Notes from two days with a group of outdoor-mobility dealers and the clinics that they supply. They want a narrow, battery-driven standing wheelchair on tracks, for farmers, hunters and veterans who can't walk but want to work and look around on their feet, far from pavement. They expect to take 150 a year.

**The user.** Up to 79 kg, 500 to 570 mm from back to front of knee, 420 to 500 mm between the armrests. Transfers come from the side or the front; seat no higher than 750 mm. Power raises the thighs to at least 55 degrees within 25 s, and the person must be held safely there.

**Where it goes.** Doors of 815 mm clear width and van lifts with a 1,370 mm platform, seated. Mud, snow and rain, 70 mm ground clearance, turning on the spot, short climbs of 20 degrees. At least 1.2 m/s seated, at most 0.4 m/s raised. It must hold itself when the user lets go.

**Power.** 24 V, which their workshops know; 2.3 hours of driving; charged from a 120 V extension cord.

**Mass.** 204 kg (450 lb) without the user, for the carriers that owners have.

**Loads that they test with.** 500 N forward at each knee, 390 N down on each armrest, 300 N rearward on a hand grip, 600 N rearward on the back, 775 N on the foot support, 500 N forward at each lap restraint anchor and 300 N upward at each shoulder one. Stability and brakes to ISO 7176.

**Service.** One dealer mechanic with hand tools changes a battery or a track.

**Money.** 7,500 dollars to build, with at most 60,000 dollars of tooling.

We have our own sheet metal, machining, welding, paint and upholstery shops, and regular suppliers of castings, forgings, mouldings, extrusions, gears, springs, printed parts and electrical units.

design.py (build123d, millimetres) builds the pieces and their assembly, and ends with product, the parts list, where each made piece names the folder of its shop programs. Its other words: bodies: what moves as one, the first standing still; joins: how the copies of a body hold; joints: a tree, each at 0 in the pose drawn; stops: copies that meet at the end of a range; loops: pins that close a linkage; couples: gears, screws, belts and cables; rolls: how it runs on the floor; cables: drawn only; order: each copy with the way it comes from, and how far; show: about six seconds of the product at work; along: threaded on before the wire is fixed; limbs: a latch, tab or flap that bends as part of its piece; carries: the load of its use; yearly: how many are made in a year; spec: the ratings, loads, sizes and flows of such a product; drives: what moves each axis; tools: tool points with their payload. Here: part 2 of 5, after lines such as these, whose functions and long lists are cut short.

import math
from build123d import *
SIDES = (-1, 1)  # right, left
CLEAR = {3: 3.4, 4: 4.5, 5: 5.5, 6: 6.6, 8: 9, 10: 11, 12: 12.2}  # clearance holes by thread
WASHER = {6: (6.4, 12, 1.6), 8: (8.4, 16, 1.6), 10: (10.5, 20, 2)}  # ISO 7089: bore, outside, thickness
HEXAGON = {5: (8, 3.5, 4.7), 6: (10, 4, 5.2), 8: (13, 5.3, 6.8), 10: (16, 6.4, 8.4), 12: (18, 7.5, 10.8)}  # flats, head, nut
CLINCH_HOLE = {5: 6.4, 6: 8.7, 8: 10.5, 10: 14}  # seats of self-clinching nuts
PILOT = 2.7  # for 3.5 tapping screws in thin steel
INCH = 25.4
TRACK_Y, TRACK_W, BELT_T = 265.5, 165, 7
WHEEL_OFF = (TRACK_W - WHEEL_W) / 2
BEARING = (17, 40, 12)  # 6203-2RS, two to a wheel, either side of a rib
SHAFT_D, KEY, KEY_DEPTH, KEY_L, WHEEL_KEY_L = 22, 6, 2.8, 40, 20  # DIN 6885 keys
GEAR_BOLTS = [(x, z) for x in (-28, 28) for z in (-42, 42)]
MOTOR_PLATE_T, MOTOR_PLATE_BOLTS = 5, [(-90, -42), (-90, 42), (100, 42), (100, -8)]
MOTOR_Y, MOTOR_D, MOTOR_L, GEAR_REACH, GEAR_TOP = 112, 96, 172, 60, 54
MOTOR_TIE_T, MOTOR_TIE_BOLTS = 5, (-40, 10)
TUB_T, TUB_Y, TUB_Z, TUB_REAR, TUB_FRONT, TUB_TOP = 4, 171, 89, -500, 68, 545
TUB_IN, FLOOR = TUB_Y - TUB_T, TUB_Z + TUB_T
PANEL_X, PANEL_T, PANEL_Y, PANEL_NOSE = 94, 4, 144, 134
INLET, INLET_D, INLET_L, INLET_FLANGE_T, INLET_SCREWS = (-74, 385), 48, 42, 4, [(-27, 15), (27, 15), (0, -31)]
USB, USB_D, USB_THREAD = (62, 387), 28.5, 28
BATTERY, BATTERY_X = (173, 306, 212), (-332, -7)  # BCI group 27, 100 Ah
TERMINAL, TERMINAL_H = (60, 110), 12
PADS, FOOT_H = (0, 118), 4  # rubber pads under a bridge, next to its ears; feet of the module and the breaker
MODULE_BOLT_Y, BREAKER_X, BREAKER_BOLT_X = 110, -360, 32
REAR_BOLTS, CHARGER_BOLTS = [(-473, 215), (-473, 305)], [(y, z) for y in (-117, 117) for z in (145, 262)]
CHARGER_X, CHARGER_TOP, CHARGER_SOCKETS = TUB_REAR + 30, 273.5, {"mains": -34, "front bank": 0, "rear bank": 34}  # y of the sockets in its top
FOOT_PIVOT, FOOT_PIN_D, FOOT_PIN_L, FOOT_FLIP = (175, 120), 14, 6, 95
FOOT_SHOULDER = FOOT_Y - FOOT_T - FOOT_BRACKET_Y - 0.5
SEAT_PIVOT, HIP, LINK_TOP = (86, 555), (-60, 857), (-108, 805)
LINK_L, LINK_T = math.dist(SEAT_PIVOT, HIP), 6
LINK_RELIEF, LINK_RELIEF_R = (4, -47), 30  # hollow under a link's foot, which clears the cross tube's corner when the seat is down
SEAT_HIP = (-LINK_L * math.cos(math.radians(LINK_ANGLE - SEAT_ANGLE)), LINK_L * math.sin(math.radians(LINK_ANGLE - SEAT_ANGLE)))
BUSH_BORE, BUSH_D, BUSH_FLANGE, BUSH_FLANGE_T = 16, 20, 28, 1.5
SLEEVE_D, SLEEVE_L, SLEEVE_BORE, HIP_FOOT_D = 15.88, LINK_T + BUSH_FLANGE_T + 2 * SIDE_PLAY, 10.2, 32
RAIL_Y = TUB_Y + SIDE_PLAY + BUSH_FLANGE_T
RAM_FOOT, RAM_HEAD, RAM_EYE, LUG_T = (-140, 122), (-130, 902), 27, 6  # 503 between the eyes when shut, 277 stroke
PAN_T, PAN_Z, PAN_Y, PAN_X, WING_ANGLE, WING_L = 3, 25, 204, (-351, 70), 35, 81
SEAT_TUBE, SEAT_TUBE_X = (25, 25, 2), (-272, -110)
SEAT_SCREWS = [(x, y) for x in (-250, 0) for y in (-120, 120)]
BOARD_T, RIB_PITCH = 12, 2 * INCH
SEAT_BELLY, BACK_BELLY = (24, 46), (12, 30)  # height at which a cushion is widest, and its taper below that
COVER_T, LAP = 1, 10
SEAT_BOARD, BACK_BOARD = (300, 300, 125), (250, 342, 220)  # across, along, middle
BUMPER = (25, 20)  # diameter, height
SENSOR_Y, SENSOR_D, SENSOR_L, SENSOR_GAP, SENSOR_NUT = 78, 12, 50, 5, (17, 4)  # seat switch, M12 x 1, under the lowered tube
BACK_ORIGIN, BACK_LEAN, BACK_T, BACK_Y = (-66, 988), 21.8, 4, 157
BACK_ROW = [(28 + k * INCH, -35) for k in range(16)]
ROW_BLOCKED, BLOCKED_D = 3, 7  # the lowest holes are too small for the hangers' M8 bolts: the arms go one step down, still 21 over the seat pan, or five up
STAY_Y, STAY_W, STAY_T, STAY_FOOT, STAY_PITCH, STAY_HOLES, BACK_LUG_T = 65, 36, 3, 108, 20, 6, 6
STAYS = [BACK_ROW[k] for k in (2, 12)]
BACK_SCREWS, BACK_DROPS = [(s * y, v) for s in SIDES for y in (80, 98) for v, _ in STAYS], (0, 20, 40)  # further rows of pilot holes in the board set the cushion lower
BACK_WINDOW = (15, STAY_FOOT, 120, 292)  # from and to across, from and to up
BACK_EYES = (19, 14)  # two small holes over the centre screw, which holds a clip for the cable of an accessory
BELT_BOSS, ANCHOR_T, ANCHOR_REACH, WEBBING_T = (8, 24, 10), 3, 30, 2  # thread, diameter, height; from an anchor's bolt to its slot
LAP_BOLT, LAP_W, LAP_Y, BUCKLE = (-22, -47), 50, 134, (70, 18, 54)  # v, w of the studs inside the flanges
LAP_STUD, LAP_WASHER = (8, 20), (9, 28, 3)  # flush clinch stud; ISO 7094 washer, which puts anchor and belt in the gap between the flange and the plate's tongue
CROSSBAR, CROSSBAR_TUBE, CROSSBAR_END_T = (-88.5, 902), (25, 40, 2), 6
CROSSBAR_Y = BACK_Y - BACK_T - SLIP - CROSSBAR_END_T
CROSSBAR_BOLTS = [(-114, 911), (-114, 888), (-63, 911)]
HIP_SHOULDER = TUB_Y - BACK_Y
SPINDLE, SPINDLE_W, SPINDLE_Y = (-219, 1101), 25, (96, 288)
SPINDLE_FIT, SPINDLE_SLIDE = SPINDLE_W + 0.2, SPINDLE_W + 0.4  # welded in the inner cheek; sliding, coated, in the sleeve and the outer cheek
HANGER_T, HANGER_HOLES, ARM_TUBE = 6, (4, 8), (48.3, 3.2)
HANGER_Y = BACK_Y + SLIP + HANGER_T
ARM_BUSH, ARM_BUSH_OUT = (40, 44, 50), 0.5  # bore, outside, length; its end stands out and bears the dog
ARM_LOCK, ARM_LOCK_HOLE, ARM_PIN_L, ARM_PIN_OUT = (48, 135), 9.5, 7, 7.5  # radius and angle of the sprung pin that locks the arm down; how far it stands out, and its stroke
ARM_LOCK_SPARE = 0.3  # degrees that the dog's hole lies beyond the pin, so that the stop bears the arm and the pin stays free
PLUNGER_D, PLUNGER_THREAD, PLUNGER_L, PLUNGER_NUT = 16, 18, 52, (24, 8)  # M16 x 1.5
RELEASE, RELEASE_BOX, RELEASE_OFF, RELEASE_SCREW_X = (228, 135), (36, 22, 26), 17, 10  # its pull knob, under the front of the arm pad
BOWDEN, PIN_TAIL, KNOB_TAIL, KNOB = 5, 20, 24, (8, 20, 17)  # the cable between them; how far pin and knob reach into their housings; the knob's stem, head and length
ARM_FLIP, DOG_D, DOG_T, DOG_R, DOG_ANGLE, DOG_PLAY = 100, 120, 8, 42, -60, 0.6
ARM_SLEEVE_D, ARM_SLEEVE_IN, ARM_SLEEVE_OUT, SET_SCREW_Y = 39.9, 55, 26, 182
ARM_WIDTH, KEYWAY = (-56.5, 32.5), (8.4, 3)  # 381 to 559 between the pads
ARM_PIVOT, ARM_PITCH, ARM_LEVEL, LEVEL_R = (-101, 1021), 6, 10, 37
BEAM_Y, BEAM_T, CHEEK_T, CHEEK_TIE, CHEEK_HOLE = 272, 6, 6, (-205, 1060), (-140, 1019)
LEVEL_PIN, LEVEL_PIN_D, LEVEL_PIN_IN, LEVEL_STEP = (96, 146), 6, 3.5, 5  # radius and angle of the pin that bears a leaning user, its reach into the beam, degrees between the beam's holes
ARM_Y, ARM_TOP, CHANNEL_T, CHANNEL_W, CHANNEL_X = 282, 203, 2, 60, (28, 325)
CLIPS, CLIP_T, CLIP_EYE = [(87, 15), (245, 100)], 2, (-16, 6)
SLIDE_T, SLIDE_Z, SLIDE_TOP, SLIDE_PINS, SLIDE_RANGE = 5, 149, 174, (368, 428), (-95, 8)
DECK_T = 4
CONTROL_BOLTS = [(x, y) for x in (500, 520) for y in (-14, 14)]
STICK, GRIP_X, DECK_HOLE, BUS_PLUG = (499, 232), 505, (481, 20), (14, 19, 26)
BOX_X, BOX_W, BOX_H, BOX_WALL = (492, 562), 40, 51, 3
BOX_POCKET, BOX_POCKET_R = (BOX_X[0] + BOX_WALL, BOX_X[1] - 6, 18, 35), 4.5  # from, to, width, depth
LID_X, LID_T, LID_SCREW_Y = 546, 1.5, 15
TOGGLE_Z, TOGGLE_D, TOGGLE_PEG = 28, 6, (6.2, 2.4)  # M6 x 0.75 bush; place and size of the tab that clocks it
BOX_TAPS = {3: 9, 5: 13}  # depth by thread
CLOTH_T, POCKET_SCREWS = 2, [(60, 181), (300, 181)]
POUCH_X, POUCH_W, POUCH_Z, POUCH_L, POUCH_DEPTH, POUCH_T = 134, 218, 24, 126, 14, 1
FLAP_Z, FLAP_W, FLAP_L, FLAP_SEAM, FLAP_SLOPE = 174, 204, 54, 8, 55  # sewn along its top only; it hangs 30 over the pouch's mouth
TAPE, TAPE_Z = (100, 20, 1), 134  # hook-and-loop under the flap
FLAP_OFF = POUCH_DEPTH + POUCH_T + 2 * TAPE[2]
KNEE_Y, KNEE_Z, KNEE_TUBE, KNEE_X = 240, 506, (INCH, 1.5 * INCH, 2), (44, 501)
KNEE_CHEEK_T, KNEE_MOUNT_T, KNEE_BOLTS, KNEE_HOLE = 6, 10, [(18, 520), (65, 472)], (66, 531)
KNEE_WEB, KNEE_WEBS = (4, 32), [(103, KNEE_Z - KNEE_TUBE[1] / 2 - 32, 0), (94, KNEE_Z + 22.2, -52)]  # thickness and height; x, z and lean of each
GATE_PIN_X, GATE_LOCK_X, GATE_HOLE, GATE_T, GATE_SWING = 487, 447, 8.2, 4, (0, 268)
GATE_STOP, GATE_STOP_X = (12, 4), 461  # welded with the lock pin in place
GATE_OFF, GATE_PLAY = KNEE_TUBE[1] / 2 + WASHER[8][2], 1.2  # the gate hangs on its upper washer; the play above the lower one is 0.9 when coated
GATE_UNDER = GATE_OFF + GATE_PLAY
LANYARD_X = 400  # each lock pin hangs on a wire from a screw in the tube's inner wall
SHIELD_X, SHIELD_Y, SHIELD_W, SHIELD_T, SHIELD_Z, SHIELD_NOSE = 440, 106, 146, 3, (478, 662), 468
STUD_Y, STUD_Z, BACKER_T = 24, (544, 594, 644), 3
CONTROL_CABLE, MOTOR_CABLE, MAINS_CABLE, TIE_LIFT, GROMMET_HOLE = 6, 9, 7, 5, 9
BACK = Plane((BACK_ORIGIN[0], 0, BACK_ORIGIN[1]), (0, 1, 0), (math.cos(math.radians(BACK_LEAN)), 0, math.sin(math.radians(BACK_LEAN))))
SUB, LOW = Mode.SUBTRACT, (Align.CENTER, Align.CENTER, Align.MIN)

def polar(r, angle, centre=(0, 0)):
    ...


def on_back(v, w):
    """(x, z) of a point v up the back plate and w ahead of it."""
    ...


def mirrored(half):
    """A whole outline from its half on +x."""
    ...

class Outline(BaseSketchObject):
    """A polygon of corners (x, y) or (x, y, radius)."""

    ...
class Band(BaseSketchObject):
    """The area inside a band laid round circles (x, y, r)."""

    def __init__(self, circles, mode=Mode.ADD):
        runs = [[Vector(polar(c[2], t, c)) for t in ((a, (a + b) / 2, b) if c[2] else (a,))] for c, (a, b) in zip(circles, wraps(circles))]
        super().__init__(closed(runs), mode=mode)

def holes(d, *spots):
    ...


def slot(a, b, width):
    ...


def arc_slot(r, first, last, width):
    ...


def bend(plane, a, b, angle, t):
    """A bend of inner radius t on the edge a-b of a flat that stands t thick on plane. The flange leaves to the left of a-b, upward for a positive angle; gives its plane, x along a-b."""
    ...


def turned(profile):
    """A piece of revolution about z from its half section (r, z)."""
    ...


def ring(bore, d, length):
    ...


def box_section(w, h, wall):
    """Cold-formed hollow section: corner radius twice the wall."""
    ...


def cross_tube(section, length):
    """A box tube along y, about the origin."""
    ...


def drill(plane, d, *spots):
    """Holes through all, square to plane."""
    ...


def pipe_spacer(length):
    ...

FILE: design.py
def foot_pin_profile():
    r, end = FOOT_PIN_D / 2, FOOT_SHOULDER + FOOT_PIN_L
    return [(4, end), (r - 0.8, end), (r, end - 0.8), (r, FOOT_SHOULDER), (r + 2, FOOT_SHOULDER), (r + 2, 0), (4, 0)]


def make_foot_pin():  # tapped M8 right through
    return turned(foot_pin_profile())


# ---------------------------------------------------------------- lift and seat

def bush_profile():
    r, end = BUSH_D / 2 + 0.03, BUSH_FLANGE_T + LINK_T
    return [(BUSH_BORE / 2, end), (r - 0.5, end), (r, end - 0.5), (r, BUSH_FLANGE_T), (BUSH_FLANGE / 2, BUSH_FLANGE_T), (BUSH_FLANGE / 2, 0), (BUSH_BORE / 2, 0)]


def make_pivot_bush():
    return turned(bush_profile())


def sleeve_profile(shoulder=0):
    r, bore, end = SLEEVE_D / 2, SLEEVE_BORE / 2, shoulder + SLEEVE_L
    foot = [(r, shoulder), (HIP_FOOT_D / 2, shoulder), (HIP_FOOT_D / 2, 0)] if shoulder else [(r, 0)]
    return [(bore, end), (r - 0.5, end), (r, end - 0.5), *foot, (bore, 0)]


def make_pivot_sleeve():  # clamped by its bolt, longer than the bush
    return turned(sleeve_profile())


def make_hip_sleeve():
    return turned(sleeve_profile(HIP_SHOULDER))


def make_link():
    """From its foot along -x; the elbow clears the seat when it is down."""
    with BuildPart() as p:
        with BuildSketch(Plane.XZ):
            Band([(0, 0, 17), (-60, 12, -20), (-LINK_L, 0, 19), (-56, -25, 18), (*LINK_RELIEF, -LINK_RELIEF_R)])
            holes(BUSH_D, (0, 0), (-LINK_L, 0))
        extrude(amount=LINK_T / 2, both=True)
    return p.part


def make_seat_rail():
    rear, low = SEAT_HIP[0] - 20, SEAT_HIP[1] - 20
    with BuildPart() as p:
        with BuildSketch(Plane.XZ):
            Outline([(20, -20, 18), (20, PAN_Z, 6), (rear, PAN_Z, 10), (rear, low, 18), (-290, low, 60), (-240, -20, 60)])
            holes(BUSH_D, (0, 0), SEAT_HIP)
        extrude(amount=LINK_T / 2, both=True)
    return p.part


def make_seat_tube():
    return cross_tube(SEAT_TUBE, 2 * RAIL_Y)


def make_seat_pan():
    (rear, front), floor = PAN_X, Plane.XY.offset(PAN_Z)
    start, rail = 55, (72, 368)  # the wing starts behind the front edge; its rail's ends are measured from there
    with BuildPart() as p:
        with BuildSketch(floor):
            Outline([(front, 0), (-285, 0), (-285, -168, 10), (rear, -168, 6), (rear, -PAN_Y), (start, -PAN_Y), (start, -PAN_Y + 6), (front, -PAN_Y + 20, 8)])
            holes(CLEAR[5], *[q for q in SEAT_SCREWS if q[1] < 0])
            Outline([(-185, -20, 15), (-185, -135, 15), (-90, -135, 15), (-90, -20, 15)], mode=SUB)
        extrude(amount=PAN_T)
        wing = bend(floor, (start, -PAN_Y), (rear, -PAN_Y), WING_ANGLE, PAN_T)
        with BuildSketch(wing):
            Outline([(0, 0), (start - rear, 0), (start - rear, 44, 8), (rail[1], WING_L - 6, 4), (rail[1], WING_L), (rail[0], WING_L), (rail[0], WING_L - 12, 6), (0, 10, 6)])
        extrude(amount=PAN_T)
        with BuildSketch(bend(wing, (rail[0], WING_L), (rail[1], WING_L), -WING_ANGLE, PAN_T)):
            Outline([(0, 0), (rail[1] - rail[0], 0), (rail[1] - rail[0], 29, 6), (0, 29, 6)])
            holes(CLEAR[8], *[(9 + k * INCH, 16) for k in range(12)])
        extrude(amount=PAN_T)
        mirror(about=Plane.XZ)
    return p.part


# outline, belly, height, edge radius, grooves, half width of the sunk panel; x across, y rearward from the seat's pivot or up the back plate
SEAT_SHAPE = (mirrored([(228, -88, 72), (228, 318, 72)]), SEAT_BELLY, 94, 24, [246 + k * RIB_PITCH for k in range(-7, 3)], 118)
BACK_SHAPE = (mirrored([(188, 34, 55), (196, 362, 110), (94, 532, 55)]), BACK_BELLY, 80, 26, [351 + k * RIB_PITCH for k in range(-5, 1)], 80)


def widest(shape, inset):
    """A cushion's section at the top of the lap."""
    with BuildSketch(Plane.XY.offset(shape[1][0] + LAP)) as s:
        Outline(shape[0])
        if inset:
            offset(amount=-inset)
    return s.sketch


def crown(shape, inset, skirt=0):
    """A cushion above the lap, with rolls between grooves across a sunk panel; inset gives the foam under the cover, and skirt goes on down the lap."""
    _, belly, top, edge, grooves, panel = shape
    top, panel, section = top - inset, panel + 0.65 * inset, widest(shape, inset)
    grooves = [grooves[0] - 0.6 * inset, *grooves[1:-1], grooves[-1] + 0.6 * inset]
    with BuildPart() as p:
        extrude(section, amount=top - belly[0] - LAP, taper=5)
        fillet(p.edges().group_by(Axis.Z)[-1], edge - inset)
        if skirt:
            extrude(section, amount=-skirt, taper=1)
        with BuildPart(mode=SUB):
            with BuildSketch(Plane.YZ) as rolls:
                with BuildLine():
                    for a, b in zip(grooves, grooves[1:]):
                        ThreePointArc((a, top - 10), ((a + b) / 2, top - 3), (b, top - 10))
                    Polyline((grooves[-1], top - 10), (grooves[-1] + 8, top + 5), (grooves[0] - 8, top + 5), (grooves[0], top - 10))
                make_face()
                fillet(rolls.vertices().group_by(Axis.Y)[0], 2 + inset)
            extrude(amount=panel + 10, both=True)
            with BuildSketch(Plane.XZ):
                Outline(mirrored([(panel - 4, top - 12), (panel + 4, top + 6)]))
            extrude(amount=1000, both=True, mode=Mode.INTERSECT)
    return p.part


def tray(shape, floor):
    """A cushion from the top of the lap down to z = floor: the outside of the under cover at 0, the foam at COVER_T."""
    belly, taper = shape[1]
    knee, section = belly + floor * math.tan(math.radians(taper / 2)), widest(shape, COVER_T + floor)
    with BuildPart() as p:
        extrude(section, amount=knee - belly - LAP, taper=1)
        extrude(p.faces().sort_by(Axis.Z)[0], amount=knee - floor, taper=taper)
    return p.part


def foam(shape, board_size):
    halves = [crown(shape, COVER_T), tray(shape, COVER_T)]
    with BuildPart() as p:
        add(halves)
        with BuildSketch(Plane.XY.offset(COVER_T)):  # recess for the board
            with Locations((0, board_size[2])):
                RectangleRounded(board_size[0] + 3, board_size[1] + 3, 21)
        extrude(amount=BOARD_T, taper=3, mode=SUB)
    return p.part


def cover(shape):
    outside, inside = crown(shape, 0, LAP), crown(shape, COVER_T, LAP)
    with BuildPart() as p:
        add(outside)
        add(inside, mode=SUB)
    return p.part


def under_cover(shape):
    """The board's screws pierce it."""
    outside, inside = tray(shape, 0), tray(shape, COVER_T)
    with BuildPart() as p:
        add(outside)
        add(inside, mode=SUB)
    return p.part


def make_seat_cushion():
    return foam(SEAT_SHAPE, SEAT_BOARD)


def make_back_cushion():
    return foam(BACK_SHAPE, BACK_BOARD)


def make_seat_cover():
    return cover(SEAT_SHAPE)


def make_back_cover():
    return cover(BACK_SHAPE)


def make_seat_under_cover():
    return under_cover(SEAT_SHAPE)


def make_back_under_cover():
    return under_cover(BACK_SHAPE)


def board(size, screws):
    with BuildPart() as p:
        with BuildSketch():
            with Locations((0, size[2])):
                RectangleRounded(size[0], size[1], 20)
        extrude(amount=BOARD_T)
        drill(Plane.XY, 3.3, *screws)
    return p.part


def make_seat_board():
    return board(SEAT_BOARD, [(y, -x) for x, y in SEAT_SCREWS])


def make_back_board():
    return board(BACK_BOARD, [(y, v + drop) for y, v in BACK_SCREWS for drop in BACK_DROPS])


# ---------------------------------------------------------------- back

def make_back_frame():
    t, web = BACK_T, BACK.offset(-BACK_T)
    edge, low, high, (inner, outer, bottom, top) = BACK_Y - 2 * t, 22, 430, BACK_WINDOW
    with BuildPart() as p:
        with BuildSketch(web):
            Outline([(0, -49), (-139, -49, 10), (-edge + 4, low - 8, 3), (-edge + 4, low), (-edge, low), (-edge, high), (0, high)])
            holes(28, *[(-y, v) for y in (37, 74, 123) for v in (0, 38)])
            with Locations(*[(-STAY_Y, v) for v, _ in STAYS]):  # the stays pass through these
                RectangleRounded(STAY_FOOT - STAY_Y + 2, STAY_W + 2, 0.5, align=(Align.MAX, Align.CENTER), mode=SUB)
            Outline([(-inner, bottom, 12), (-outer, bottom, 12), (-outer, top, 12), (-inner, top, 12)], mode=SUB)
        extrude(amount=t)
        bend(web, (-edge, low), (-edge, high), -90, t)
        with BuildSketch(Plane.XZ.offset(BACK_Y - t)):
            Outline([on_back(low, -2 * t), on_back(high, -2 * t), (*on_back(high, -57), 26), (*on_back(48, -58), 60), (-136, 880, 100),
                     (-127, 762, 19), (HIP[0] + 24, HIP[1] - 10, 22), (-45, 926, 40), (*on_back(low - 12, -2 * t - 3), 10)])
            holes(BLOCKED_D, *[on_back(*q) for q in BACK_ROW[:ROW_BLOCKED]])
            holes(CLEAR[8], *[on_back(*q) for q in BACK_ROW[ROW_BLOCKED:]], *CROSSBAR_BOLTS)
            holes(SLEEVE_BORE, HIP, LINK_TOP)
            holes(LAP_STUD[0], on_back(*LAP_BOLT))
        extrude(amount=t)
        mirror(about=Plane.XZ)
        drill(web, 6, *[(s * BACK_EYES[0], BACK_EYES[1]) for s in SIDES])
        drill(web, CLEAR[6], (0, 0))
    return p.part


def make_back_stay():
    """As on the left: its foot lies under the cushion, and its leg goes back through the plate."""
    t, h, foot, root = STAY_T, STAY_W / 2, Plane.XY.offset(-STAY_T), STAY_Y + 2 * STAY_T
    spots = [(h, -STAYS[0][1] - 2 * t + k * STAY_PITCH) for k in range(STAY_HOLES)]
    end = spots[-1][1] + 10
    with BuildPart() as p:
        with BuildSketch(foot):
            Outline([(root, -h), (STAY_FOOT, -h, 5), (STAY_FOOT, h, 5), (root, h)])
            holes(CLEAR[5], *{(y, 0) for y, _ in BACK_SCREWS if y > 0})
        extrude(amount=t)
        with BuildSketch(bend(foot, (root, -h), (root, h), -90, t)):
            Outline([(0, 0), (STAY_W, 0), (STAY_W, end, 10), (0, end, 10)])
            holes(CLEAR[6], *spots)
        extrude(amount=t)
    return p.part


def make_back_lug():
    """Stands on the back of the plate, beside a stay."""
    w = STAYS[0][1]
    with BuildPart() as p:
        with BuildSketch(Plane.YZ):
            Outline(mirrored([(STAY_W / 2 + 4, -BACK_T), (11, w - 11, 9)]))
            holes(6, (0, w))
        extrude(amount=BACK_LUG_T / 2, both=True)
    return p.part


def make_belt_boss():
    return ring(*BELT_BOSS)


def make_crossbar_tube():
    return cross_tube(CROSSBAR_TUBE, 2 * CROSSBAR_Y)


def make_crossbar_end():
    """Reaches down behind the hip pivot, whose bolt passes through it: it takes the pivot's moment into the crossbar."""
    with BuildPart() as p:
        with BuildSketch(Plane.XZ):
            Outline([(-126, 876, 6), (HIP[0] - 6, HIP[1] - 28, 18), (HIP[0] + 21, HIP[1] - 9, 18), (-49, 927, 6), (-126, 927, 6)])
            holes(CLEAR[8], *CROSSBAR_BOLTS)
            holes(CLEAR[10], HIP)
        extrude(amount=CROSSBAR_END_T / 2, both=True)
    return p.part


def make_clevis_plate():
    with BuildPart() as p:
        with BuildSketch(Plane.XZ):
            ear = [(RAM_HEAD[0] - 18, RAM_HEAD[1] + s * 17, 15) for s in (1, -1)]
            Outline([(-112, 929, 6), *ear, (-112, 875, 10), (-50, 875, 10), (-50, 929, 6)])
            with Locations(CROSSBAR):
                RectangleRounded(CROSSBAR_TUBE[0] + 0.3, CROSSBAR_TUBE[1] + 0.3, 4, mode=SUB)
            holes(CLEAR[12], RAM_HEAD)
        extrude(amount=LUG_T / 2, both=True)
    return p.part


# ---------------------------------------------------------------- arms

def hanger_bolts():
    return [on_back(*BACK_ROW[k]) for k in HANGER_HOLES]


def make_arm_hanger():
    low, high = hanger_bolts()
    stop = polar(DOG_R, DOG_ANGLE, SPINDLE)
    with BuildPart() as p:
        with BuildSketch(Plane.XZ):
            Band([(*SPINDLE, 34), (*stop, 16), (*low, 15), (*high, 15), (*polar(*ARM_LOCK, SPINDLE), PLUNGER_D + 1)])
            holes(PLUNGER_D, polar(*ARM_LOCK, SPINDLE))
            holes(ARM_TUBE[0] + 0.3, SPINDLE)
            holes(CLEAR[8], low, high)
            holes(SLEEVE_BORE, stop)
        extrude(amount=HANGER_T / 2, both=True)
    return p.part


def make_arm_tube():
    """Both ends are bored for the bushes after welding."""
    with BuildPart() as p:
        add(ring(ARM_TUBE[0] - 2 * ARM_TUBE[1], ARM_TUBE[0], 2 * HANGER_Y))
        with Locations((0, 0, 0), (0, 0, 2 * HANGER_Y)):
            Cylinder(ARM_BUSH[1] / 2, 2 * (ARM_BUSH[2] - ARM_BUSH_OUT), mode=SUB)
    return p.part


def arm_sleeve_profile():
    r = ARM_SLEEVE_D / 2
    return [(12.3, ARM_SLEEVE_OUT), (r - 1, ARM_SLEEVE_OUT), (r, ARM_SLEEVE_OUT - 1), (r, 1 - ARM_SLEEVE_IN), (r - 1, -ARM_SLEEVE_IN), (12.3, -ARM_SLEEVE_IN)]


def make_arm_sleeve():
    """Turns in the arm tube; the square spindle slides through it, and a set screw on +x locks it."""
    with BuildPart() as p:
        add(turned(arm_sleeve_profile()))
        Box(SPINDLE_SLIDE, SPINDLE_SLIDE, 4 * ARM_SLEEVE_IN, mode=SUB)
        with BuildSketch(Plane.YZ):
            with Locations((0, SET_SCREW_Y - HANGER_Y)):
                Circle(4)
        extrude(amount=ARM_SLEEVE_D, mode=SUB)
    return p.part


def make_arm_dog():
    """The ends of its slot meet the stop sleeve when the arm is down and when it is flipped up. The sprung pin rides on its face, and drops into the hole as the arm comes down."""
    with BuildPart() as p:
        with BuildSketch(Plane.XZ):
            Circle(DOG_D / 2)
            holes(ARM_LOCK_HOLE, polar(ARM_LOCK[0], ARM_LOCK[1] + ARM_LOCK_SPARE))
            short = math.degrees((DOG_PLAY - 0.05) / DOG_R)
            arc_slot(DOG_R, DOG_ANGLE - short, DOG_ANGLE - ARM_FLIP + short, SLEEVE_D + 2 * DOG_PLAY)
            holes(ARM_SLEEVE_D + 0.2, (0, 0))
        extrude(amount=DOG_T / 2, both=True)
    return p.part


def spindle_groove():
    """Ends of the set screw's groove, from the spindle's inner end."""
    return [SET_SCREW_Y - SPINDLE_Y[0] - shift for shift in ARM_WIDTH]


def make_arm_spindle():
    with BuildPart() as p:
        Box(SPINDLE_W, SPINDLE_W, SPINDLE_Y[1] - SPINDLE_Y[0], align=LOW)
        with BuildSketch(Plane.YZ.offset(SPINDLE_W / 2)):
            SlotCenterPoint((0, sum(spindle_groove()) / 2), (0, spindle_groove()[0]), KEYWAY[0])
        extrude(amount=-KEYWAY[1], mode=SUB)
    return p.part


def level_bolt():
    return (ARM_PIVOT[0], ARM_PIVOT[1] - LEVEL_R)


def cheek(square, *bores):
    """bores: (diameter, spot)."""
    with BuildPart() as p:
        with BuildSketch(Plane.XZ):
            Band([(*SPINDLE, 33), (ARM_PIVOT[0], ARM_PIVOT[1] - 10, 42)])
            with Locations(SPINDLE):
                Rectangle(square, square, mode=SUB)
            for d, spot in bores:
                holes(d, spot)
        extrude(amount=CHEEK_T / 2, both=True)
    return p.part


def make_arm_cheek():
    """Slides on the spindle and two shoulder screws. The lever presses it on the beam, with its pin in one of the beam's holes; undone, it lets the pin out."""
    return cheek(SPINDLE_SLIDE, (SLEEVE_BORE, ARM_PIVOT), (SLEEVE_BORE, level_bolt()), (8.2, CHEEK_TIE), (LEVEL_PIN_D + 0.1, polar(*LEVEL_PIN, ARM_PIVOT)))


def make_inner_cheek():
    """Welded on the spindle; holds the clinch nut of the level lever, and is tapped for the shoulder screws."""
    return cheek(SPINDLE_FIT, (CLINCH_HOLE[10], ARM_PIVOT), (8, level_bolt()), (6, CHEEK_TIE), (CLEAR[6], CHEEK_HOLE))

def level_pin_profile():
    r, end = LEVEL_PIN_D / 2, CHEEK_T + LEVEL_PIN_IN
    return [(0, end), (r - 0.4, end), (r, end - 0.4), (r, 0), (0, 0)]


def make_level_pin():  # plug-welded in the outer cheek and ground flush
    return turned(level_pin_profile())


def release_screws():
    return [(RELEASE[0] + s * RELEASE_SCREW_X, RELEASE[1]) for s in SIDES]


def make_arm_beam():
    top = ARM_TOP - CHANNEL_T
    steps = [polar(LEVEL_PIN[0], LEVEL_PIN[1] - ARM_PITCH + a) for a in range(-ARM_LEVEL, ARM_LEVEL + 1, LEVEL_STEP)]
    with BuildPart() as p:
        with BuildSketch(Plane.XZ):
            Band([(0, 0, 30), *[(*q, 9) for q in steps[::2]]])  # its tail lies between the cheeks
            holes(LEVEL_PIN_D + 0.2, *steps)
            Band([(0, 0, 52), (390, 38, -92), (437, 138, 8), (437, 161, 8), (228, 175, -6), (222, top, 0), (38, top, 0), (-12, 96, -38)])
            holes(SLEEVE_BORE, (0, 0))
            arc_slot(LEVEL_R, -90 - ARM_PITCH - ARM_LEVEL, -90 - ARM_PITCH + ARM_LEVEL, SLEEVE_BORE)
            holes(8.4, (SLIDE_PINS[0], SLIDE_Z))
            holes(CLINCH_HOLE[8], (SLIDE_PINS[1], SLIDE_Z))
            holes(CLEAR[6], *CLIPS)
            holes(CLEAR[5], *release_screws())
            Outline([(62, 50, 14), (205, 112, 14), (205, 170, 14), (62, 170, 14)], mode=SUB)  # between the pockets
        extrude(amount=BEAM_T / 2, both=True)
    return p.part


def make_arm_channel():
    t, (rear, front), top = CHANNEL_T, CHANNEL_X, Plane.XY.offset(ARM_TOP - CHANNEL_T)
    edge = CHANNEL_W / 2 - 2 * t
    with BuildPart() as p:
        with BuildSketch(top):
            Outline([(rear, 0), (rear, -edge), (front, -edge), (front, 0)])
        extrude(amount=t)
        with BuildSketch(bend(top, (front, -edge), (rear, -edge), -90, t)):
            Outline([(0, 0), (front - rear, 0), (front - rear, 26, 3), (0, 26, 3)])
        extrude(amount=t)
        mirror(about=Plane.XZ)
        drill(Plane.XZ, PILOT, *POCKET_SCREWS)
    return p.part


def pad(x, width, height, corner, edge):
    with BuildPart() as p:
        with BuildSketch():
            with Locations((sum(x) / 2, 0)):
                RectangleRounded(x[1] - x[0], width, corner)
        extrude(amount=height, taper=2)
        fillet(p.edges().group_by(Axis.Z)[-1], edge)
    return p.part


def make_arm_pad():
    return pad((25, 328), 70, 19, 12, 5)


def make_wrist_pad():
    return pad((325, 466), 42, 22, 6, 3)


def make_slide_bar():
    ends = (SLIDE_PINS[0] - SLIDE_RANGE[1], SLIDE_Z), (SLIDE_PINS[1] - SLIDE_RANGE[0], SLIDE_Z)
    with BuildPart() as p:
        with BuildSketch(Plane.XZ):
            Outline([(345, 125, 8), (540, 125, 14), (540, SLIDE_TOP), (345, SLIDE_TOP)])
            slot(*ends, 8.4)
        extrude(amount=SLIDE_T / 2, both=True)
    return p.part


def make_control_deck():
    with BuildPart() as p:
        with BuildSketch():
            Outline([(325, -21, 4), (462, -21, 4), (466, -35, 4), (534, -35, 4), (534, 35, 4), (466, 35, 4), (462, 21, 4), (325, 21, 4)])
            holes(CLEAR[5], *CONTROL_BOLTS)
            holes(BUS_PLUG[0] + 2, *[(DECK_HOLE[0], s * DECK_HOLE[1]) for s in SIDES])  # pass the joystick's plug, on either arm
        extrude(amount=DECK_T)
    return p.part


def make_switch_box():
    """Hollowed from below; the toggle goes in from behind the thin rear wall."""
    start, end, width, depth = BOX_POCKET
    with BuildPart() as p:
        with BuildSketch(Plane.YZ.offset(BOX_X[0])):
            RectangleRounded(BOX_W, BOX_H, 2, align=(Align.CENTER, Align.MIN))
        extrude(amount=BOX_X[1] - BOX_X[0])
        with BuildSketch():
            with Locations(((start + end) / 2, 0)):
                RectangleRounded(end - start, width, BOX_POCKET_R)
        extrude(amount=depth, mode=SUB)
        with Locations(*CONTROL_BOLTS):
            Cylinder(2.5, BOX_TAPS[5], align=LOW, mode=SUB)
        with Locations(*[(LID_X, s * LID_SCREW_Y) for s in SIDES]):
            Cylinder(1.5, BOX_TAPS[3], align=LOW, mode=SUB)
        with Locations((GRIP_X, 0, depth)):
            Cylinder(5, BOX_H - depth, align=LOW, mode=SUB)
        with BuildSketch(Plane.YZ.offset(BOX_X[0])):
            with Locations((0, TOGGLE_Z)):
                Circle(TOGGLE_D / 2 + 0.1)
            with Locations((0, TOGGLE_Z - TOGGLE_PEG[0])):
                Circle(TOGGLE_PEG[1] / 2)
        extrude(amount=BOX_WALL, mode=SUB)
    return p.part


def make_box_lid():
    with BuildPart() as p:
        with BuildSketch():
            with Locations((2, 0)):
                RectangleRounded(27, BOX_W - 1, 3)
            holes(CLEAR[3], *[(0, s * LID_SCREW_Y) for s in SIDES])
            holes(GROMMET_HOLE, (0, 0))
        extrude(amount=-LID_T)
    return p.part


def make_pocket_panel():
    with BuildPart() as p:
        with BuildSketch(Plane.XZ):
            Outline([(22, 22, 6), (247, 22, 12), (247, 146, 10), (344, 149, 10), (344, 190, 5), (22, 190, 5)])
            holes(3.5, *POCKET_SCREWS)
        extrude(amount=CLOTH_T / 2, both=True)
    return p.part


def pouch_form(inset):
    """The pad over which a pouch is shaped: it lies on z = 0 from y = 0 on, and is open at y = POUCH_L."""
    with BuildPart() as p:
        with BuildSketch(Plane.XY.offset(POUCH_T - inset)):
            with Locations((0, POUCH_L / 2 + 20)):
                RectangleRounded(POUCH_W - 12 - 1.2 * inset, POUCH_L + 28 - 1.2 * inset, 14 - 0.6 * inset)
        extrude(amount=POUCH_DEPTH, taper=30)
    return p.part


def make_pouch():
    """Cloth with a seam allowance round three sides, open at the top."""
    with BuildPart() as p:
        with BuildSketch():
            Outline(mirrored([(POUCH_W / 2, 0), (POUCH_W / 2, POUCH_L)]))
        extrude(amount=POUCH_T)
        add(pouch_form(0))
        add(pouch_form(POUCH_T), mode=SUB)
        split(bisect_by=Plane.XZ.offset(-POUCH_L), keep=Keep.TOP)
    return p.part


def flap_line(lift):
    """From the seam down the flap: its underside."""
    root = FLAP_SEAM + 2 - lift * math.tan(math.radians(FLAP_SLOPE / 2))
    return [(0, lift), (root, lift, 3 - lift), (root + FLAP_OFF / math.tan(math.radians(FLAP_SLOPE)), FLAP_OFF + lift, 2 + lift), (FLAP_L, FLAP_OFF + lift)]


def make_pouch_flap():
    with BuildPart() as p:
        with BuildSketch(Plane.YZ):
            Outline([*flap_line(0), *flap_line(POUCH_T)[::-1]])
        extrude(amount=FLAP_W / 2, both=True)
    return p.part


def make_tape():
    with BuildPart() as p:
        Box(*TAPE, align=LOW)
    return p.part


# ---------------------------------------------------------------- knee unit

def make_knee_tube():
    with BuildPart() as p:
        with BuildSketch(Plane.YZ.offset(KNEE_X[0])):
            box_section(*KNEE_TUBE)
        extrude(amount=KNEE_X[1] - KNEE_X[0])
        drill(Plane.XY, GATE_HOLE, (GATE_PIN_X, 0), (GATE_LOCK_X, 0))
        with Locations((LANYARD_X, KNEE_TUBE[0] / 2, 0)):  # the left tube is turned over
            Cylinder(PILOT / 2, 4 * KNEE_TUBE[2], rotation=(90, 0, 0), mode=SUB)
    return p.part


def make_knee_cheek():
    with BuildPart() as p:
        with BuildSketch(Plane.XZ):
            Outline([(35, 450, 5), (104, 450, 5), (104, 520, 6), (71, 547, 8), (0, 547, 10), (-3, 486, 10), (33, 468, 6)])
            holes(CLEAR[10], *KNEE_BOLTS)
            holes(6, KNEE_HOLE)
        extrude(amount=KNEE_CHEEK_T / 2, both=True)
    return p.part


def make_knee_web():
    with BuildPart() as p:
        with BuildSketch(Plane.YZ):
            Rectangle(KNEE_TUBE[0], KNEE_WEB[1], align=(Align.CENTER, Align.MIN))
        extrude(amount=-KNEE_WEB[0])
    return p.part


def make_knee_spacer():
    return pipe_spacer(KNEE_TUBE[0])


def make_gate_plate():
    """As the left gate has it; turned over for the right."""
    face, inner, outer = SHIELD_X + SHIELD_T, SHIELD_Y - SHIELD_W / 2 + SHIELD_T, SHIELD_Y + SHIELD_W / 2 - SHIELD_T
    with BuildPart() as p:
        with BuildSketch():
            Outline([(SHIELD_NOSE, inner), (GATE_PIN_X + 17, KNEE_Y - 20, 20), (GATE_PIN_X + 17, KNEE_Y + 15, 8), (GATE_LOCK_X - 15, KNEE_Y + 15, 8), (GATE_LOCK_X - 15, KNEE_Y - 14, 8),
                     (face + 12, outer + 4.5, 3), (SHIELD_NOSE + 0.5, outer + 4.5), (SHIELD_NOSE + 0.5, outer), (face + 5, outer), (face, outer - 5), (face, inner + 5), (face + 5, inner)])
            holes(8.3, (GATE_PIN_X, KNEE_Y), (GATE_LOCK_X, KNEE_Y))
        extrude(amount=GATE_T / 2, both=True)
    return p.part


def make_gate_stop():
    with BuildPart() as p:
        Box(*GATE_STOP, GATE_OFF + GATE_UNDER)
    return p.part


def make_knee_shield():
    t, (low, high), web = SHIELD_T, SHIELD_Z, Plane.YZ.offset(SHIELD_X)
    edge = SHIELD_W / 2 - 2 * t
    with BuildPart() as p:
        with BuildSketch(web):
            Outline([(0, low), (-edge, low), (-edge, high), (0, high)])
            for z in STUD_Z:
                slot((-60, z), (-13, z), CLEAR[6])
        extrude(amount=t)
        with BuildSketch(bend(web, (-edge, low), (-edge, high), 90, t)):
            Outline([(0, 0), (high - low, 0), (high - low, SHIELD_NOSE - SHIELD_X - 2 * t, 5), (0, SHIELD_NOSE - SHIELD_X - 2 * t, 2)])
        extrude(amount=t)
        mirror(about=Plane.XZ)
    return p.part


def stud_spots():
    return [(s * STUD_Y, z) for s in SIDES for z in STUD_Z[:2]]


def make_knee_backer():
    with BuildPart() as p:
        with BuildSketch(Plane.YZ):
            with Locations((0, sum(SHIELD_Z) / 2)):
                RectangleRounded(132, 180, 8)
            holes(6, *stud_spots())
        extrude(amount=-BACKER_T)
    return p.part


def make_knee_pad():
    """Its flat face on z = 0, y up, thickest in front of the kneecap, with a raised band round the middle."""
    with BuildPart() as p:
        with BuildSketch():
            RectangleRounded(148, 250, 7)
        extrude(amount=56, taper=1.5)
        with BuildSketch(Plane.YZ):
            Outline([(-130, 0), (130, 0), (130, 31), (25, 49, 60), (-35, 49, 60), (-130, 32)])
        extrude(amount=80, both=True, mode=Mode.INTERSECT)
        with BuildSketch():
            RectangleRounded(154, 50, 2)
        extrude(amount=55, taper=1.5)
    return p.part


# ---------------------------------------------------------------- standard parts and bought units

def hexagon(d, height):
    """A chamfered hexagon on z = 0 for thread d."""
    flats = HEXAGON[d][0]
    with BuildPart() as p:
        with BuildSketch():
            RegularPolygon(flats / 2, 6, major_radius=False)
        extrude(amount=height)
        add(turned([(0, 0), (flats, 0), (flats * 0.6, height - 0.1 * flats), (flats * 0.48, height), (0, height)]), mode=Mode.INTERSECT)
    return p.part


def shank(d, length):
    return turned([(0, 0), (0, -length), (d / 2 - 0.1 * d, -length), (d / 2, 0.1 * d - length), (d / 2, 0)])


def make_bolt(d, length):  # ISO 4017
    with BuildPart() as p:
        add([hexagon(d, HEXAGON[d][1]), shank(d, length)])
    return p.part


def make_button_screw(d, length):  # ISO 7380
    head, high = {3: (5.7, 1.65), 5: (9.5, 2.75), 6: (10.5, 3.3), 8: (14, 4.4), 10: (17.5, 5.5)}[d]
    with BuildPart() as p:
        add([turned([(0, 0), (head / 2, 0), (head / 2, 0.15 * high), (0.4 * head, high, 0.3 * d), (0, high)]), shank(d, length)])
        with BuildSketch(Plane.XY.offset(high)):
            RegularPolygon(0.31 * d, 6, major_radius=False)
        extrude(amount=-0.6 * high, mode=SUB)
    return p.part


def make_tapping_screw(d, length):
    with BuildPart() as p:
        add(turned([(0, -length), (0.1 * d, -length), (d / 2, 0.8 * d - length), (d / 2, 0), (0.95 * d, 0), (0.95 * d, 0.8 * d, 0.4 * d), (0, 0.8 * d)]))
    return p.part


def make_nut(d, cap=None):
    """ISO 4032; with a nylon insert ISO 7040, with a dome DIN 1587."""
    flats, _, high = HEXAGON[d]
    with BuildPart() as p:
        add(hexagon(d, high))
        if cap:
            top = 2 * d if cap == "dome" else high + 0.3 * d
            add(turned([(0, high), (0.47 * flats, high), (0.47 * flats, top, 0.45 * flats if cap == "dome" else 0.2 * d), (0, top)]))
        Cylinder(d / 2, 1.6 * d, align=LOW, mode=SUB)
    return p.part


def make_washer(d):
    return ring(*WASHER[d])


def make_set_screw(d, length):  # ISO 4026
    with BuildPart() as p:
        add(shank(d, length))
        with BuildSketch():
            RegularPolygon(d / 4, 6, major_radius=False)
        extrude(amount=-d / 2, mode=SUB)
    return p.part


def make_clinch_nut(d):
    r, neck, (body, high, shank_l) = d / 2, CLINCH_HOLE[d] / 2, {5: (4.35, 2, 0.9), 6: (5.5, 4, 0.9), 8: (6.35, 5.5, 1.4), 10: (8.7, 7.5, 2.2)}[d]
    return turned([(r, -shank_l), (neck, -shank_l), (neck, 0), (body, 0), (body, high), (r, high)])


def make_stud(d, length):
    return turned([(0, 0), (d / 2, 0), (d / 2, length - 0.6), (d / 2 - 0.6, length), (0, length)])


def make_bumper():
    d, high = BUMPER
    return turned([(0, 0), (0, -high), (d / 2 - 2, -high), (d / 2, 0)])


def make_thin_nut(d, flats, high):
    with BuildPart() as p:
        with BuildSketch():
            RegularPolygon(flats / 2, 6, major_radius=False)
            holes(d, (0, 0))
        extrude(amount=high)
    return p.part


def make_seat_switch():
    """Threaded barrel, its sensing face on z = 0."""
    return turned([(0, 0), (0, -SENSOR_L), (4, -SENSOR_L), (4, 5 - SENSOR_L), (SENSOR_D / 2, 5 - SENSOR_L), (SENSOR_D / 2, -0.5), (SENSOR_D / 2 - 0.5, 0)])


def make_arm_bush():
    bore, d, length = ARM_BUSH
    r = d / 2 + 0.04
    return turned([(bore / 2 + 0.5, 0), (bore / 2, -0.5), (bore / 2, -length), (r - 0.5, -length), (r, 1 - length), (r, 0)])


def make_bearing_ring(outer):
    return ring(24.5, BEARING[1], BEARING[2]) if outer else ring(BEARING[0], 24.4, BEARING[2])


def make_key(length):
    with BuildPart() as p:
        with BuildSketch(Plane.YZ.offset(SHAFT_D / 2 - 3.5)):
            SlotOverall(length, KEY, rotation=90)
        extrude(amount=KEY)
    return p.part


def make_tube_plug(section):
    w, h, wall = section
    with BuildPart() as p:
        with BuildSketch(Plane.YZ):
            RectangleRounded(w, h, 2 * wall)
        extrude(amount=3)
        with BuildSketch(Plane.YZ):
            RectangleRounded(w - 2 * wall, h - 2 * wall, wall)
        extrude(amount=-8)
    return p.part


GEAR_FACE = TUB_IN - MOTOR_PLATE_T
CASE_IN = 2 * MOTOR_Y - GEAR_FACE
SHAFT_END = TRACK_Y + TRACK_W / 2 - GEAR_FACE - 0.5  # the bolt clamps inserts, spacers and hub against the shaft's shoulder


def make_gear_case():
    """Right-angle gear case about its output axis z, mounting face on z = 0, the motor toward -x."""
    depth = 2 * (GEAR_FACE - MOTOR_Y)
    with BuildPart() as p:
        with BuildSketch():
            Outline([(-GEAR_REACH, -GEAR_TOP, 8), (56, -GEAR_TOP, 24), (56, GEAR_TOP, 24), (-GEAR_REACH, GEAR_TOP, 8)])
        extrude(amount=-depth)
        fillet(p.edges().group_by(Axis.Z)[0], 6)
        Cylinder(25, 17, align=LOW)  # pilot with the output bearing and lip seal
        with Locations((0, 0, -depth - 5)):
            Cylinder(30, 5, align=LOW)
        with Locations((0, 0, -70)):
            Cylinder(15.05, 90, align=LOW, mode=SUB)
        with Locations(*[(x, y, -20) for x, y in GEAR_BOLTS]):
            Cylinder(4, 20, align=LOW, mode=SUB)
        with Locations(*[(x, s * (GEAR_TOP - 10), -depth / 2) for x in MOTOR_TIE_BOLTS for s in SIDES]):
            Cylinder(4, 20, rotation=(90, 0, 0), mode=SUB)
    return p.part


def make_motor():
    """Brushed motor with two brush caps and a lead block, along z from the gear case."""
    r = MOTOR_D / 2
    with BuildPart() as p:
        add(turned([(0, 0), (r, 0), (r, 14), (r - 2, 14), (r - 2, 140), (r, 140), (r, MOTOR_L, 3), (0, MOTOR_L)]))
        with Locations((0, 0, 156)):
            Cylinder(10, MOTOR_D + 8, rotation=(90, 0, 0))
        with Locations((r + 2, 0, 150)):
            Box(14, 30, 30)
    return p.part


def make_brake():
    """Spring-applied brake under its cover, with the release lever."""
    with BuildPart() as p:
        add(turned([(0, 0), (42, 0), (40, 48, 8), (0, 48)]))
        with Locations((55, 0, 36)):
            Box(44, 12, 4)
        with Locations((78, 0, 36)):
            Cylinder(8, 26, rotation=(0, 90, 0))
    return p.part


def make_output_shaft():
    seat, end, middle = TRACK_Y - TRACK_W / 2 - GEAR_FACE, SHAFT_END, TRACK_Y - GEAR_FACE
    r = SHAFT_D / 2 - 0.015
    with BuildPart() as p:
        add(turned([(0, -70), (15, -70), (15, seat), (r, seat), (r, end - 1), (r - 1, end), (5, end), (5, end - 28), (0, end - 28)]))
        with Locations((0, 0, middle)):
            add(make_key(KEY_L), mode=SUB)
        with Locations(*[(0, 0, middle + s * WHEEL_OFF) for s in SIDES]):
            add(make_key(WHEEL_KEY_L), mode=SUB)
    return p.part


RAM_TUBE, RAM_ROD = 368, 412  # 86 of the rod stay in the tube when it is out


def ram_eye(shank):
    with BuildSketch(Plane.XZ) as s:
        Band([(0, 0, 13), (0, shank, 12)])
        holes(CLEAR[12], (0, 0))
    extrude(s.sketch, amount=RAM_EYE / 2, both=True)


def make_actuator_case():
    """Along z from its rear eye: gear housing, motor and outer tube."""
    with BuildPart() as p:
        ram_eye(14)
        with BuildSketch(Plane.XY.offset(24)):
            SlotCenterPoint((0, 33), (0, 66), 68)
        extrude(amount=62)
        with Locations((0, 0, 86)):
            Cylinder(24, RAM_TUBE, align=LOW)
            Cylinder(15.05, RAM_TUBE, align=LOW, mode=SUB)
        with Locations((0, 66, 86)):
            Cylinder(30, 115, align=LOW)
    return p.part


def make_actuator_rod():
    with BuildPart() as p:
        with Locations((0, 0, -RAM_ROD)):
            Cylinder(15, RAM_ROD - 36, align=LOW)
        ram_eye(-28)
    return p.part


def make_battery():
    length, width, high = BATTERY
    with BuildPart() as p:
        with BuildSketch():
            RectangleRounded(length - 4, width - 4, 6)
        extrude(amount=high - 30)
        with BuildSketch(Plane.XY.offset(high - 30)):
            RectangleRounded(length, width, 8)
        extrude(amount=30)
        with Locations(*[(TERMINAL[0], s * TERMINAL[1], high) for s in SIDES]):
            Cylinder(10, TERMINAL_H, align=LOW)
            Cylinder(4, TERMINAL_H, align=LOW, mode=SUB)
    return p.part


def make_fuse_holder():
    """Splash-proof, with its blade fuse under the cap; the leads leave along x."""
    with BuildPart() as p:
        with BuildSketch():
            RectangleRounded(44, 20, 4)
        extrude(amount=16)
        with Locations((0, 0, 16)):
            Box(26, 14, 8, align=LOW)
    return p.part


def make_earth_lug():
    with BuildPart() as p:
        with BuildSketch():
            SlotCenterPoint((3, 0), (6, 0), 10)
            holes(5.3, (0, 0))
        extrude(amount=1)
        with Locations((13, 0, 2.6)):
            Cylinder(2.5, 10, rotation=(0, 90, 0))
    return p.part


def make_cable_lug():
    with BuildPart() as p:
        with BuildSketch():
            SlotCenterPoint((0, 5), (0, 10), 16)
            holes(8.4, (0, 0))
        extrude(amount=2)
        with Locations((0, 24, 6)):
            Cylinder(6, 18, rotation=(90, 0, 0))
    return p.part


def make_terminal_fuse():
    """A bar from the battery's post, along y, to the fuse and its stud under their cap."""
    with BuildPart() as p:
        with BuildSketch():
            SlotCenterPoint((0, 22), (0, 44), 16)
            holes(8.4, (0, 0))
        extrude(amount=2)
        with BuildSketch():
            with Locations((0, 60)):
                RectangleRounded(26, 40, 5)
        extrude(amount=26)
    return p.part


def make_terminal_boot():
    """Stands on the battery's lid and grips the post; its snout, along y, covers the lug, and a charging lead enters at the back."""
    top = TERMINAL_H + 15
    with BuildPart() as p:
        with BuildSketch():
            Circle(13)
            with Locations((0, 19)):
                Rectangle(21, 38)
        extrude(amount=top)
        fillet(p.edges().group_by(Axis.Z)[-1], 1.5)
        with BuildSketch():
            Circle(9.9)
            with Locations((0, 20)):
                Rectangle(16.6, 40)
        extrude(amount=top - 2, mode=SUB)
        with Locations((0, -12, TERMINAL_H + 3)):
            Cylinder(2.5, 8, rotation=(90, 0, 0), mode=SUB)
    return p.part


# Each lead has its own plug: width, height, and the place of the coding rib, so that it enters no other socket
PLUGS = {"battery": (28, 24, 0), "right motor": (28, 24, -7), "left motor": (28, 24, 7), "mains": (24, 18, 0), "front bank": (24, 18, -6), "rear bank": (24, 18, 6),
         "bus": (14, 14, -2.5), "seat switch": (14, 14, 0), "inhibit": (14, 14, 2.5), "USB": (15, 12, -3), "actuator": (15, 12, 0), "lift switch": (15, 12, 3)}
SOCKETS = {"bus": (-86, 25), "seat switch": (-70, 25), "inhibit": (-54, 25), "right motor": (-30, 20), "battery": (0, 20), "left motor": (30, 20),
           "USB": (54, 25), "actuator": (70, 25), "lift switch": (86, 25)}  # across the module, and up from its foot
MODULE_W, PLUG_L, PLUG_NOSE, LATCH = 88, 14, 12, (5, 1.2, 0.6)  # the latch's width, thickness and barb


def make_plug(kind, play=0):
    """Its nose points to +x; the latch on top is pressed down to pull it. With play it is the room in its socket."""
    (w, h, rib), (wide, t, barb) = PLUGS[kind], LATCH
    low, high = h / 2 + t, h / 2 + 2 * t + play
    with BuildPart() as p:
        with BuildSketch(Plane.YZ):
            RectangleRounded(w, h, 2)
        extrude(amount=-PLUG_L)
        with BuildSketch(Plane.YZ):
            RectangleRounded(w - 5 + 2 * play, h - 5 + 2 * play, 1)
            with Locations((rib, 2 - h / 2)):
                Rectangle(1.6 + 2 * play, 2.4 + 2 * play)
        extrude(amount=PLUG_NOSE + play)
        with BuildSketch(Plane.XZ):
            under = low - 8 * play
            Outline([(-PLUG_L, h / 2), (3 - PLUG_L, h / 2), (3 - PLUG_L, under), (7 + play, under), (7 + play, high), (4 + play, high + barb), (3 - play, high + barb), (3 - play, high), (-PLUG_L, high)])
        extrude(amount=wide / 2 + play, both=True)
    return p.part


def make_bus_plug():
    """Screws into the joystick's underside; its elbow points to -x and slides over the clamp lever."""
    d, high, reach = BUS_PLUG
    with BuildPart() as p:
        add(turned([(0, 8), (0, -high), (d / 2, -high, 2), (d / 2, 0), (6, 0), (6, 8)]))
        with Locations((-reach / 2, 0, d / 2 - high)):
            Cylinder(4.5, reach, rotation=(0, 90, 0))
    return p.part


def make_power_module():
    """Finned case with two feet; its row of coded sockets faces -x."""
    sockets = [Pos(-MODULE_W / 2, y, z) * make_plug(kind, 0.1) for kind, (y, z) in SOCKETS.items()]
    with BuildPart() as p:
        with BuildSketch():
            RectangleRounded(40, 2 * MODULE_BOLT_Y + 18, 6)
            holes(CLEAR[5], *[(0, s * MODULE_BOLT_Y) for s in SIDES])
        extrude(amount=FOOT_H)
        with BuildSketch():
            RectangleRounded(MODULE_W, 200, 5)
        extrude(amount=38)
        with Locations((8, 0, 38)):
            with GridLocations(1, 14, 1, 13):
                Box(60, 4, 7, align=LOW)
        add(sockets, mode=SUB)
    return p.part


def make_breaker():
    with BuildPart() as p:
        with BuildSketch():
            RectangleRounded(2 * BREAKER_BOLT_X + 14, 48, 5)
            holes(CLEAR[5], *[(s * BREAKER_BOLT_X, 0) for s in SIDES])
        extrude(amount=FOOT_H)
        Box(48, 48, 30, align=LOW)
        with Locations((13, 0, 30)):  # cover of the two studs
            Box(22, 48, 14, align=LOW)
        with Locations((-10, 0, 30)):
            Box(14, 26, 6, align=LOW)
    return p.part


def charger_socket(kind):
    """A plug's place in the charger's top: nose down, latch forward."""
    return Pos(CHARGER_X, CHARGER_SOCKETS[kind], CHARGER_TOP) * Rot(0, 90, 0)


def make_charger():
    middle = sum(z for _, z in CHARGER_BOLTS) / 4
    high = 2 * (CHARGER_TOP - middle)
    sockets = [Pos(-TUB_REAR - PANEL_T, 0, 0) * charger_socket(kind) * make_plug(kind, 0.1) for kind in CHARGER_SOCKETS]
    with BuildPart() as p:
        with BuildSketch(Plane.YZ):
            with Locations((0, middle)):
                RectangleRounded(256, high, 6)
            holes(CLEAR[5], *CHARGER_BOLTS)
        extrude(amount=3)
        with Locations((0, 0, middle)):
            Box(50, 216, high, align=(Align.MIN, Align.CENTER, Align.CENTER))
        with Locations(*[(54, 15 * k, middle) for k in range(-6, 7)]):
            Box(10, 4, 130)
        add(sockets, mode=SUB)
    return p.part


def make_inlet_plug():
    """The mains lead leaves by the elbow at -y, the frame's earth wire at +y."""
    with BuildPart() as p:
        add(make_plug("mains"))
        with Locations((-PLUG_L / 2, -PLUGS["mains"][0] / 2, 0)):
            Cylinder(6, 8, rotation=(90, 0, 0), align=LOW)
    return p.part


def make_inlet():
    """Flanged mains inlet along z, its cap swung open beside it, with a socket for the charger's lead in its back."""
    socket = facing((0, 0, -INLET_L), (0, 1, 0), (0, 0, 1)) * make_plug("mains", 0.1)
    with BuildPart() as p:
        add(turned([(0, -INLET_L), (INLET_D / 2 - 0.2, -INLET_L), (INLET_D / 2 - 0.2, 0), (37, 0), (37, INLET_FLANGE_T, 2), (20, INLET_FLANGE_T), (19, -24), (0, -24)]))
        with Locations((-6, 4, -24), (6, 4, -24), (0, -8, -24)):
            Box(2, 6, 16, align=LOW)
        with Locations((0, 43, 0)):
            Box(22, 18, 8, align=LOW)
        with Locations((0, 46, 32)):
            Cylinder(26, 14, rotation=(90, 0, 0))
        with Locations(*INLET_SCREWS):
            Cylinder(CLEAR[3] / 2, INLET_FLANGE_T, align=LOW, mode=SUB)
        add(socket, mode=SUB)
    return p.part


def make_usb_socket():
    with BuildPart() as p:
        add(turned([(0, -38), (USB_THREAD / 2, -38), (USB_THREAD / 2, 0), (18.5, 0), (18.5, 3, 1.5), (0, 3)]))
        with Locations((0, -4.5, 3), (0, 4.5, 3)):
            Box(13, 5.5, 16, mode=SUB)
        with Locations((0, 20, 0)):
            Box(10, 8, 8, align=LOW)
        with Locations((0, 23, 20)):
            Cylinder(16, 4, rotation=(90, 0, 0))
    return p.part


def make_usb_nut():
    with BuildPart() as p:
        with BuildSketch():
            RegularPolygon(17, 6, major_radius=False)
            holes(USB_THREAD, (0, 0))
        extrude(amount=6)
    return p.part


def make_grommet():
    r = GROMMET_HOLE / 2
    return turned([(3.1, 2), (r + 2, 2, 1), (r + 2, 0), (r, 0), (r, -LID_T), (r + 2, -LID_T), (r + 2, -LID_T - 2, 1), (3.1, -LID_T - 2)])


def make_shoulder_screw(d, length):  # ISO 7379
    (head, high, thread, tip), r = {8: (13, 5.5, 6, 11), 10: (16, 7, 8, 13), 12: (18, 9, 10, 16)}[d], d / 2 - 0.02
    with BuildPart() as p:
        add(turned([(0, high), (head / 2 - 0.5, high), (head / 2, high - 0.5), (head / 2, 0), (r, 0), (r, 0.2 - length), (r - 0.2, -length), (thread / 2, -length),
                    (thread / 2, 1 - length - tip), (thread / 2 - 1, -length - tip), (0, -length - tip)]))
        with BuildSketch(Plane.XY.offset(high)):
            RegularPolygon(d / 4, 6, major_radius=False)
        extrude(amount=-0.55 * high, mode=SUB)
    return p.part


def make_tie_mount(d):
    """Adhesive base and cable tie, for a cable that runs along x."""
    with BuildPart() as p:
        Box(19, 19, 3.5, align=LOW)
        with BuildSketch(Plane.YZ):
            with Locations((0, TIE_LIFT + d / 2)):
                Circle(d / 2 + 2)
                Circle(d / 2 + 0.6, mode=SUB)
        extrude(amount=2.4, both=True)
    return p.part


def make_clamp_lever(d, stud, rise=0):
    """Adjustable lever: the stud points to -z, the handle to +x; rise lengthens its neck."""
    hub = [(r, z + rise, *corner) for r, z, *corner in ((8, 34), (10, 36), (10, 52, 3), (4.5, 52), (4.5, 54, 1.5), (0, 54))]
    with BuildPart() as p:
        add([shank(d, stud), turned([(0, 0), (13, 0), (13, 7, 2), (8, 9), *hub])])
        for x, z, w, h in ((4, 44, 14, 12), (86, 50, 11, 8)):
            with BuildSketch(Plane.YZ.offset(x)):
                with Locations((0, z + rise)):
                    RectangleRounded(w, h, 3.5)
        loft()
    return p.part


def make_lock_pin(length):
    """Its pull ring leans toward +x."""
    with BuildPart() as p:
        add(turned([(0, -length), (3, -length), (3.97, 2 - length), (3.97, 0), (6, 0), (6, 7, 1.5), (0, 7)]))
        with Locations(Pos(0, 0, 3.5) * Rot(0, -20, 0) * Pos(13, 0, 0)):
            Torus(13, 1)
    return p.part


def make_plunger_housing():
    """Its nose lies on z = 0; the spring is inside, and the Bowden cable leaves by the ferrule at the back."""
    r = PLUNGER_D / 2
    with BuildPart() as p:
        add(turned([(0, 0), (r - 0.8, 0), (r, -0.8), (r, -PLUNGER_THREAD), (4.5, -PLUNGER_THREAD), (4.5, -PLUNGER_L), (0, -PLUNGER_L)]))
        with BuildSketch(Plane.XY.offset(-PLUNGER_THREAD)):
            RegularPolygon(9.5, 6, major_radius=False)
        extrude(amount=-24)
        Cylinder(4.02, 2 * (PIN_TAIL + ARM_PIN_OUT), mode=SUB)
        Cylinder(BOWDEN / 2 + 0.1, 2 * PLUNGER_L, mode=SUB)
    return p.part


def make_plunger_pin():
    return turned([(0, -PIN_TAIL), (3.98, -PIN_TAIL), (3.98, ARM_PIN_L - 0.8), (3.2, ARM_PIN_L), (0, ARM_PIN_L)])


def make_release_housing():
    """Stands on z = 0; the knob is at +x, the Bowden cable's ferrule at -x."""
    long, wide, high = RELEASE_BOX
    with BuildPart() as p:
        with BuildSketch(Plane.YZ):
            Outline(mirrored([(wide / 2, 0), (wide / 2, high, 8)]))
        extrude(amount=long / 2, both=True)
        with Locations((-long / 2, 0, RELEASE_OFF)):
            Cylinder(4.5, 20, rotation=(0, 90, 0))
        with Locations((long / 2, 0, RELEASE_OFF)):
            Cylinder(KNOB[0] / 2 + 0.1, 2 * KNOB_TAIL + 1, rotation=(0, 90, 0), mode=SUB)
            Cylinder(BOWDEN / 2 + 0.1, 4 * long, rotation=(0, 90, 0), mode=SUB)
        with Locations(*[(s * RELEASE_SCREW_X, 0) for s in SIDES]):
            Cylinder(2.5, 7.5, align=LOW, mode=SUB)
    return p.part


def make_release_knob():
    stem, head, length = KNOB
    return turned([(0, -KNOB_TAIL), (stem / 2, -KNOB_TAIL), (stem / 2, 0), (stem / 2 + 1.5, 0), (stem / 2 + 1.5, length - 6, 3), (head / 2, length - 6, 1.5), (head / 2, length, 3), (0, length)])


def make_lanyard_eye():
    """Crimped on the wire, which leaves along x."""
    with BuildPart() as p:
        with BuildSketch():
            SlotCenterPoint((2, 0), (4, 0), 8)
            holes(3.7, (0, 0))
        extrude(amount=1)
        with Locations((10, 0, 1.6)):
            Cylinder(1.5, 8, rotation=(0, 90, 0))
    return p.part


def make_belt_anchor(width):
    """On z = 0 about its bolt; the slot for the webbing lies toward +x."""
    with BuildPart() as p:
        with BuildSketch():
            Band([(0, 0, 13), *[(ANCHOR_REACH + x, s * (width / 2 + 1), 5) for x, s in ((-3, -1), (5, -1), (5, 1), (-3, 1))]])
            holes(8.4, (0, 0))
            with Locations((ANCHOR_REACH, 0)):
                Rectangle(2 * WEBBING_T, width + 1, mode=SUB)
        extrude(amount=ANCHOR_T)
    return p.part


def webbing(width, *corners):
    """In its anchor's frame: a sewn loop round the anchor's bar, then a strap whose middle runs through corners (x, z, radius)."""
    t, middle, end = WEBBING_T, ANCHOR_T / 2, ANCHOR_REACH + 24
    with BuildPart() as p:
        with BuildSketch(Plane.XZ):
            Band([(ANCHOR_REACH + t, middle - 1.5, t), (end - 10, middle - 1.5, t), (end, middle, t), (end - 10, middle + 1.5, t), (ANCHOR_REACH + t, middle + 1.5, t)])
            with Locations((ANCHOR_REACH + t, middle)):
                Rectangle(10, ANCHOR_T, align=(Align.MIN, Align.CENTER), mode=SUB)
            with BuildLine():
                FilletPolyline((end - 2, middle), *[c[:2] for c in corners], radius=[c[2] for c in corners[:-1]])
            trace(line_width=t)
        extrude(amount=width / 2, both=True)
    return p.part


def lap_top():
    """v of the belt's middle, where it hangs over the upper stays."""
    return STAYS[1][0] + (STAY_W + WEBBING_T) / 2


def make_lap_belt():
    """One half, from its anchor up inside the flange to the buckle."""
    face = BACK_Y - BACK_T - LAP_WASHER[2]
    top, side = lap_top() - LAP_BOLT[0], face - LAP_Y
    return webbing(LAP_W, (66, ANCHOR_T / 2, 20), (100, side, 20), (top, side, 45), (top, face - BUCKLE[0] / 2))

def make_lap_buckle():
    """Its push button is on top, between the slots for the shoulder straps' tongues."""
    across, high, wide = BUCKLE
    with BuildPart() as p:
        with BuildSketch(Plane.XY.offset(-wide / 2)):
            Outline(mirrored([(across / 2, -WEBBING_T), (across / 2, high - WEBBING_T, 7)]))
        extrude(amount=wide)
        with Locations((0, high - WEBBING_T, 0)):
            Cylinder(14, 3, rotation=(90, 0, 0), mode=SUB)
        with Locations(*[(s * 17, high / 2 - WEBBING_T, wide / 2) for s in SIDES]):
            Box(22, 3.5, 50, mode=SUB)
    return p.part
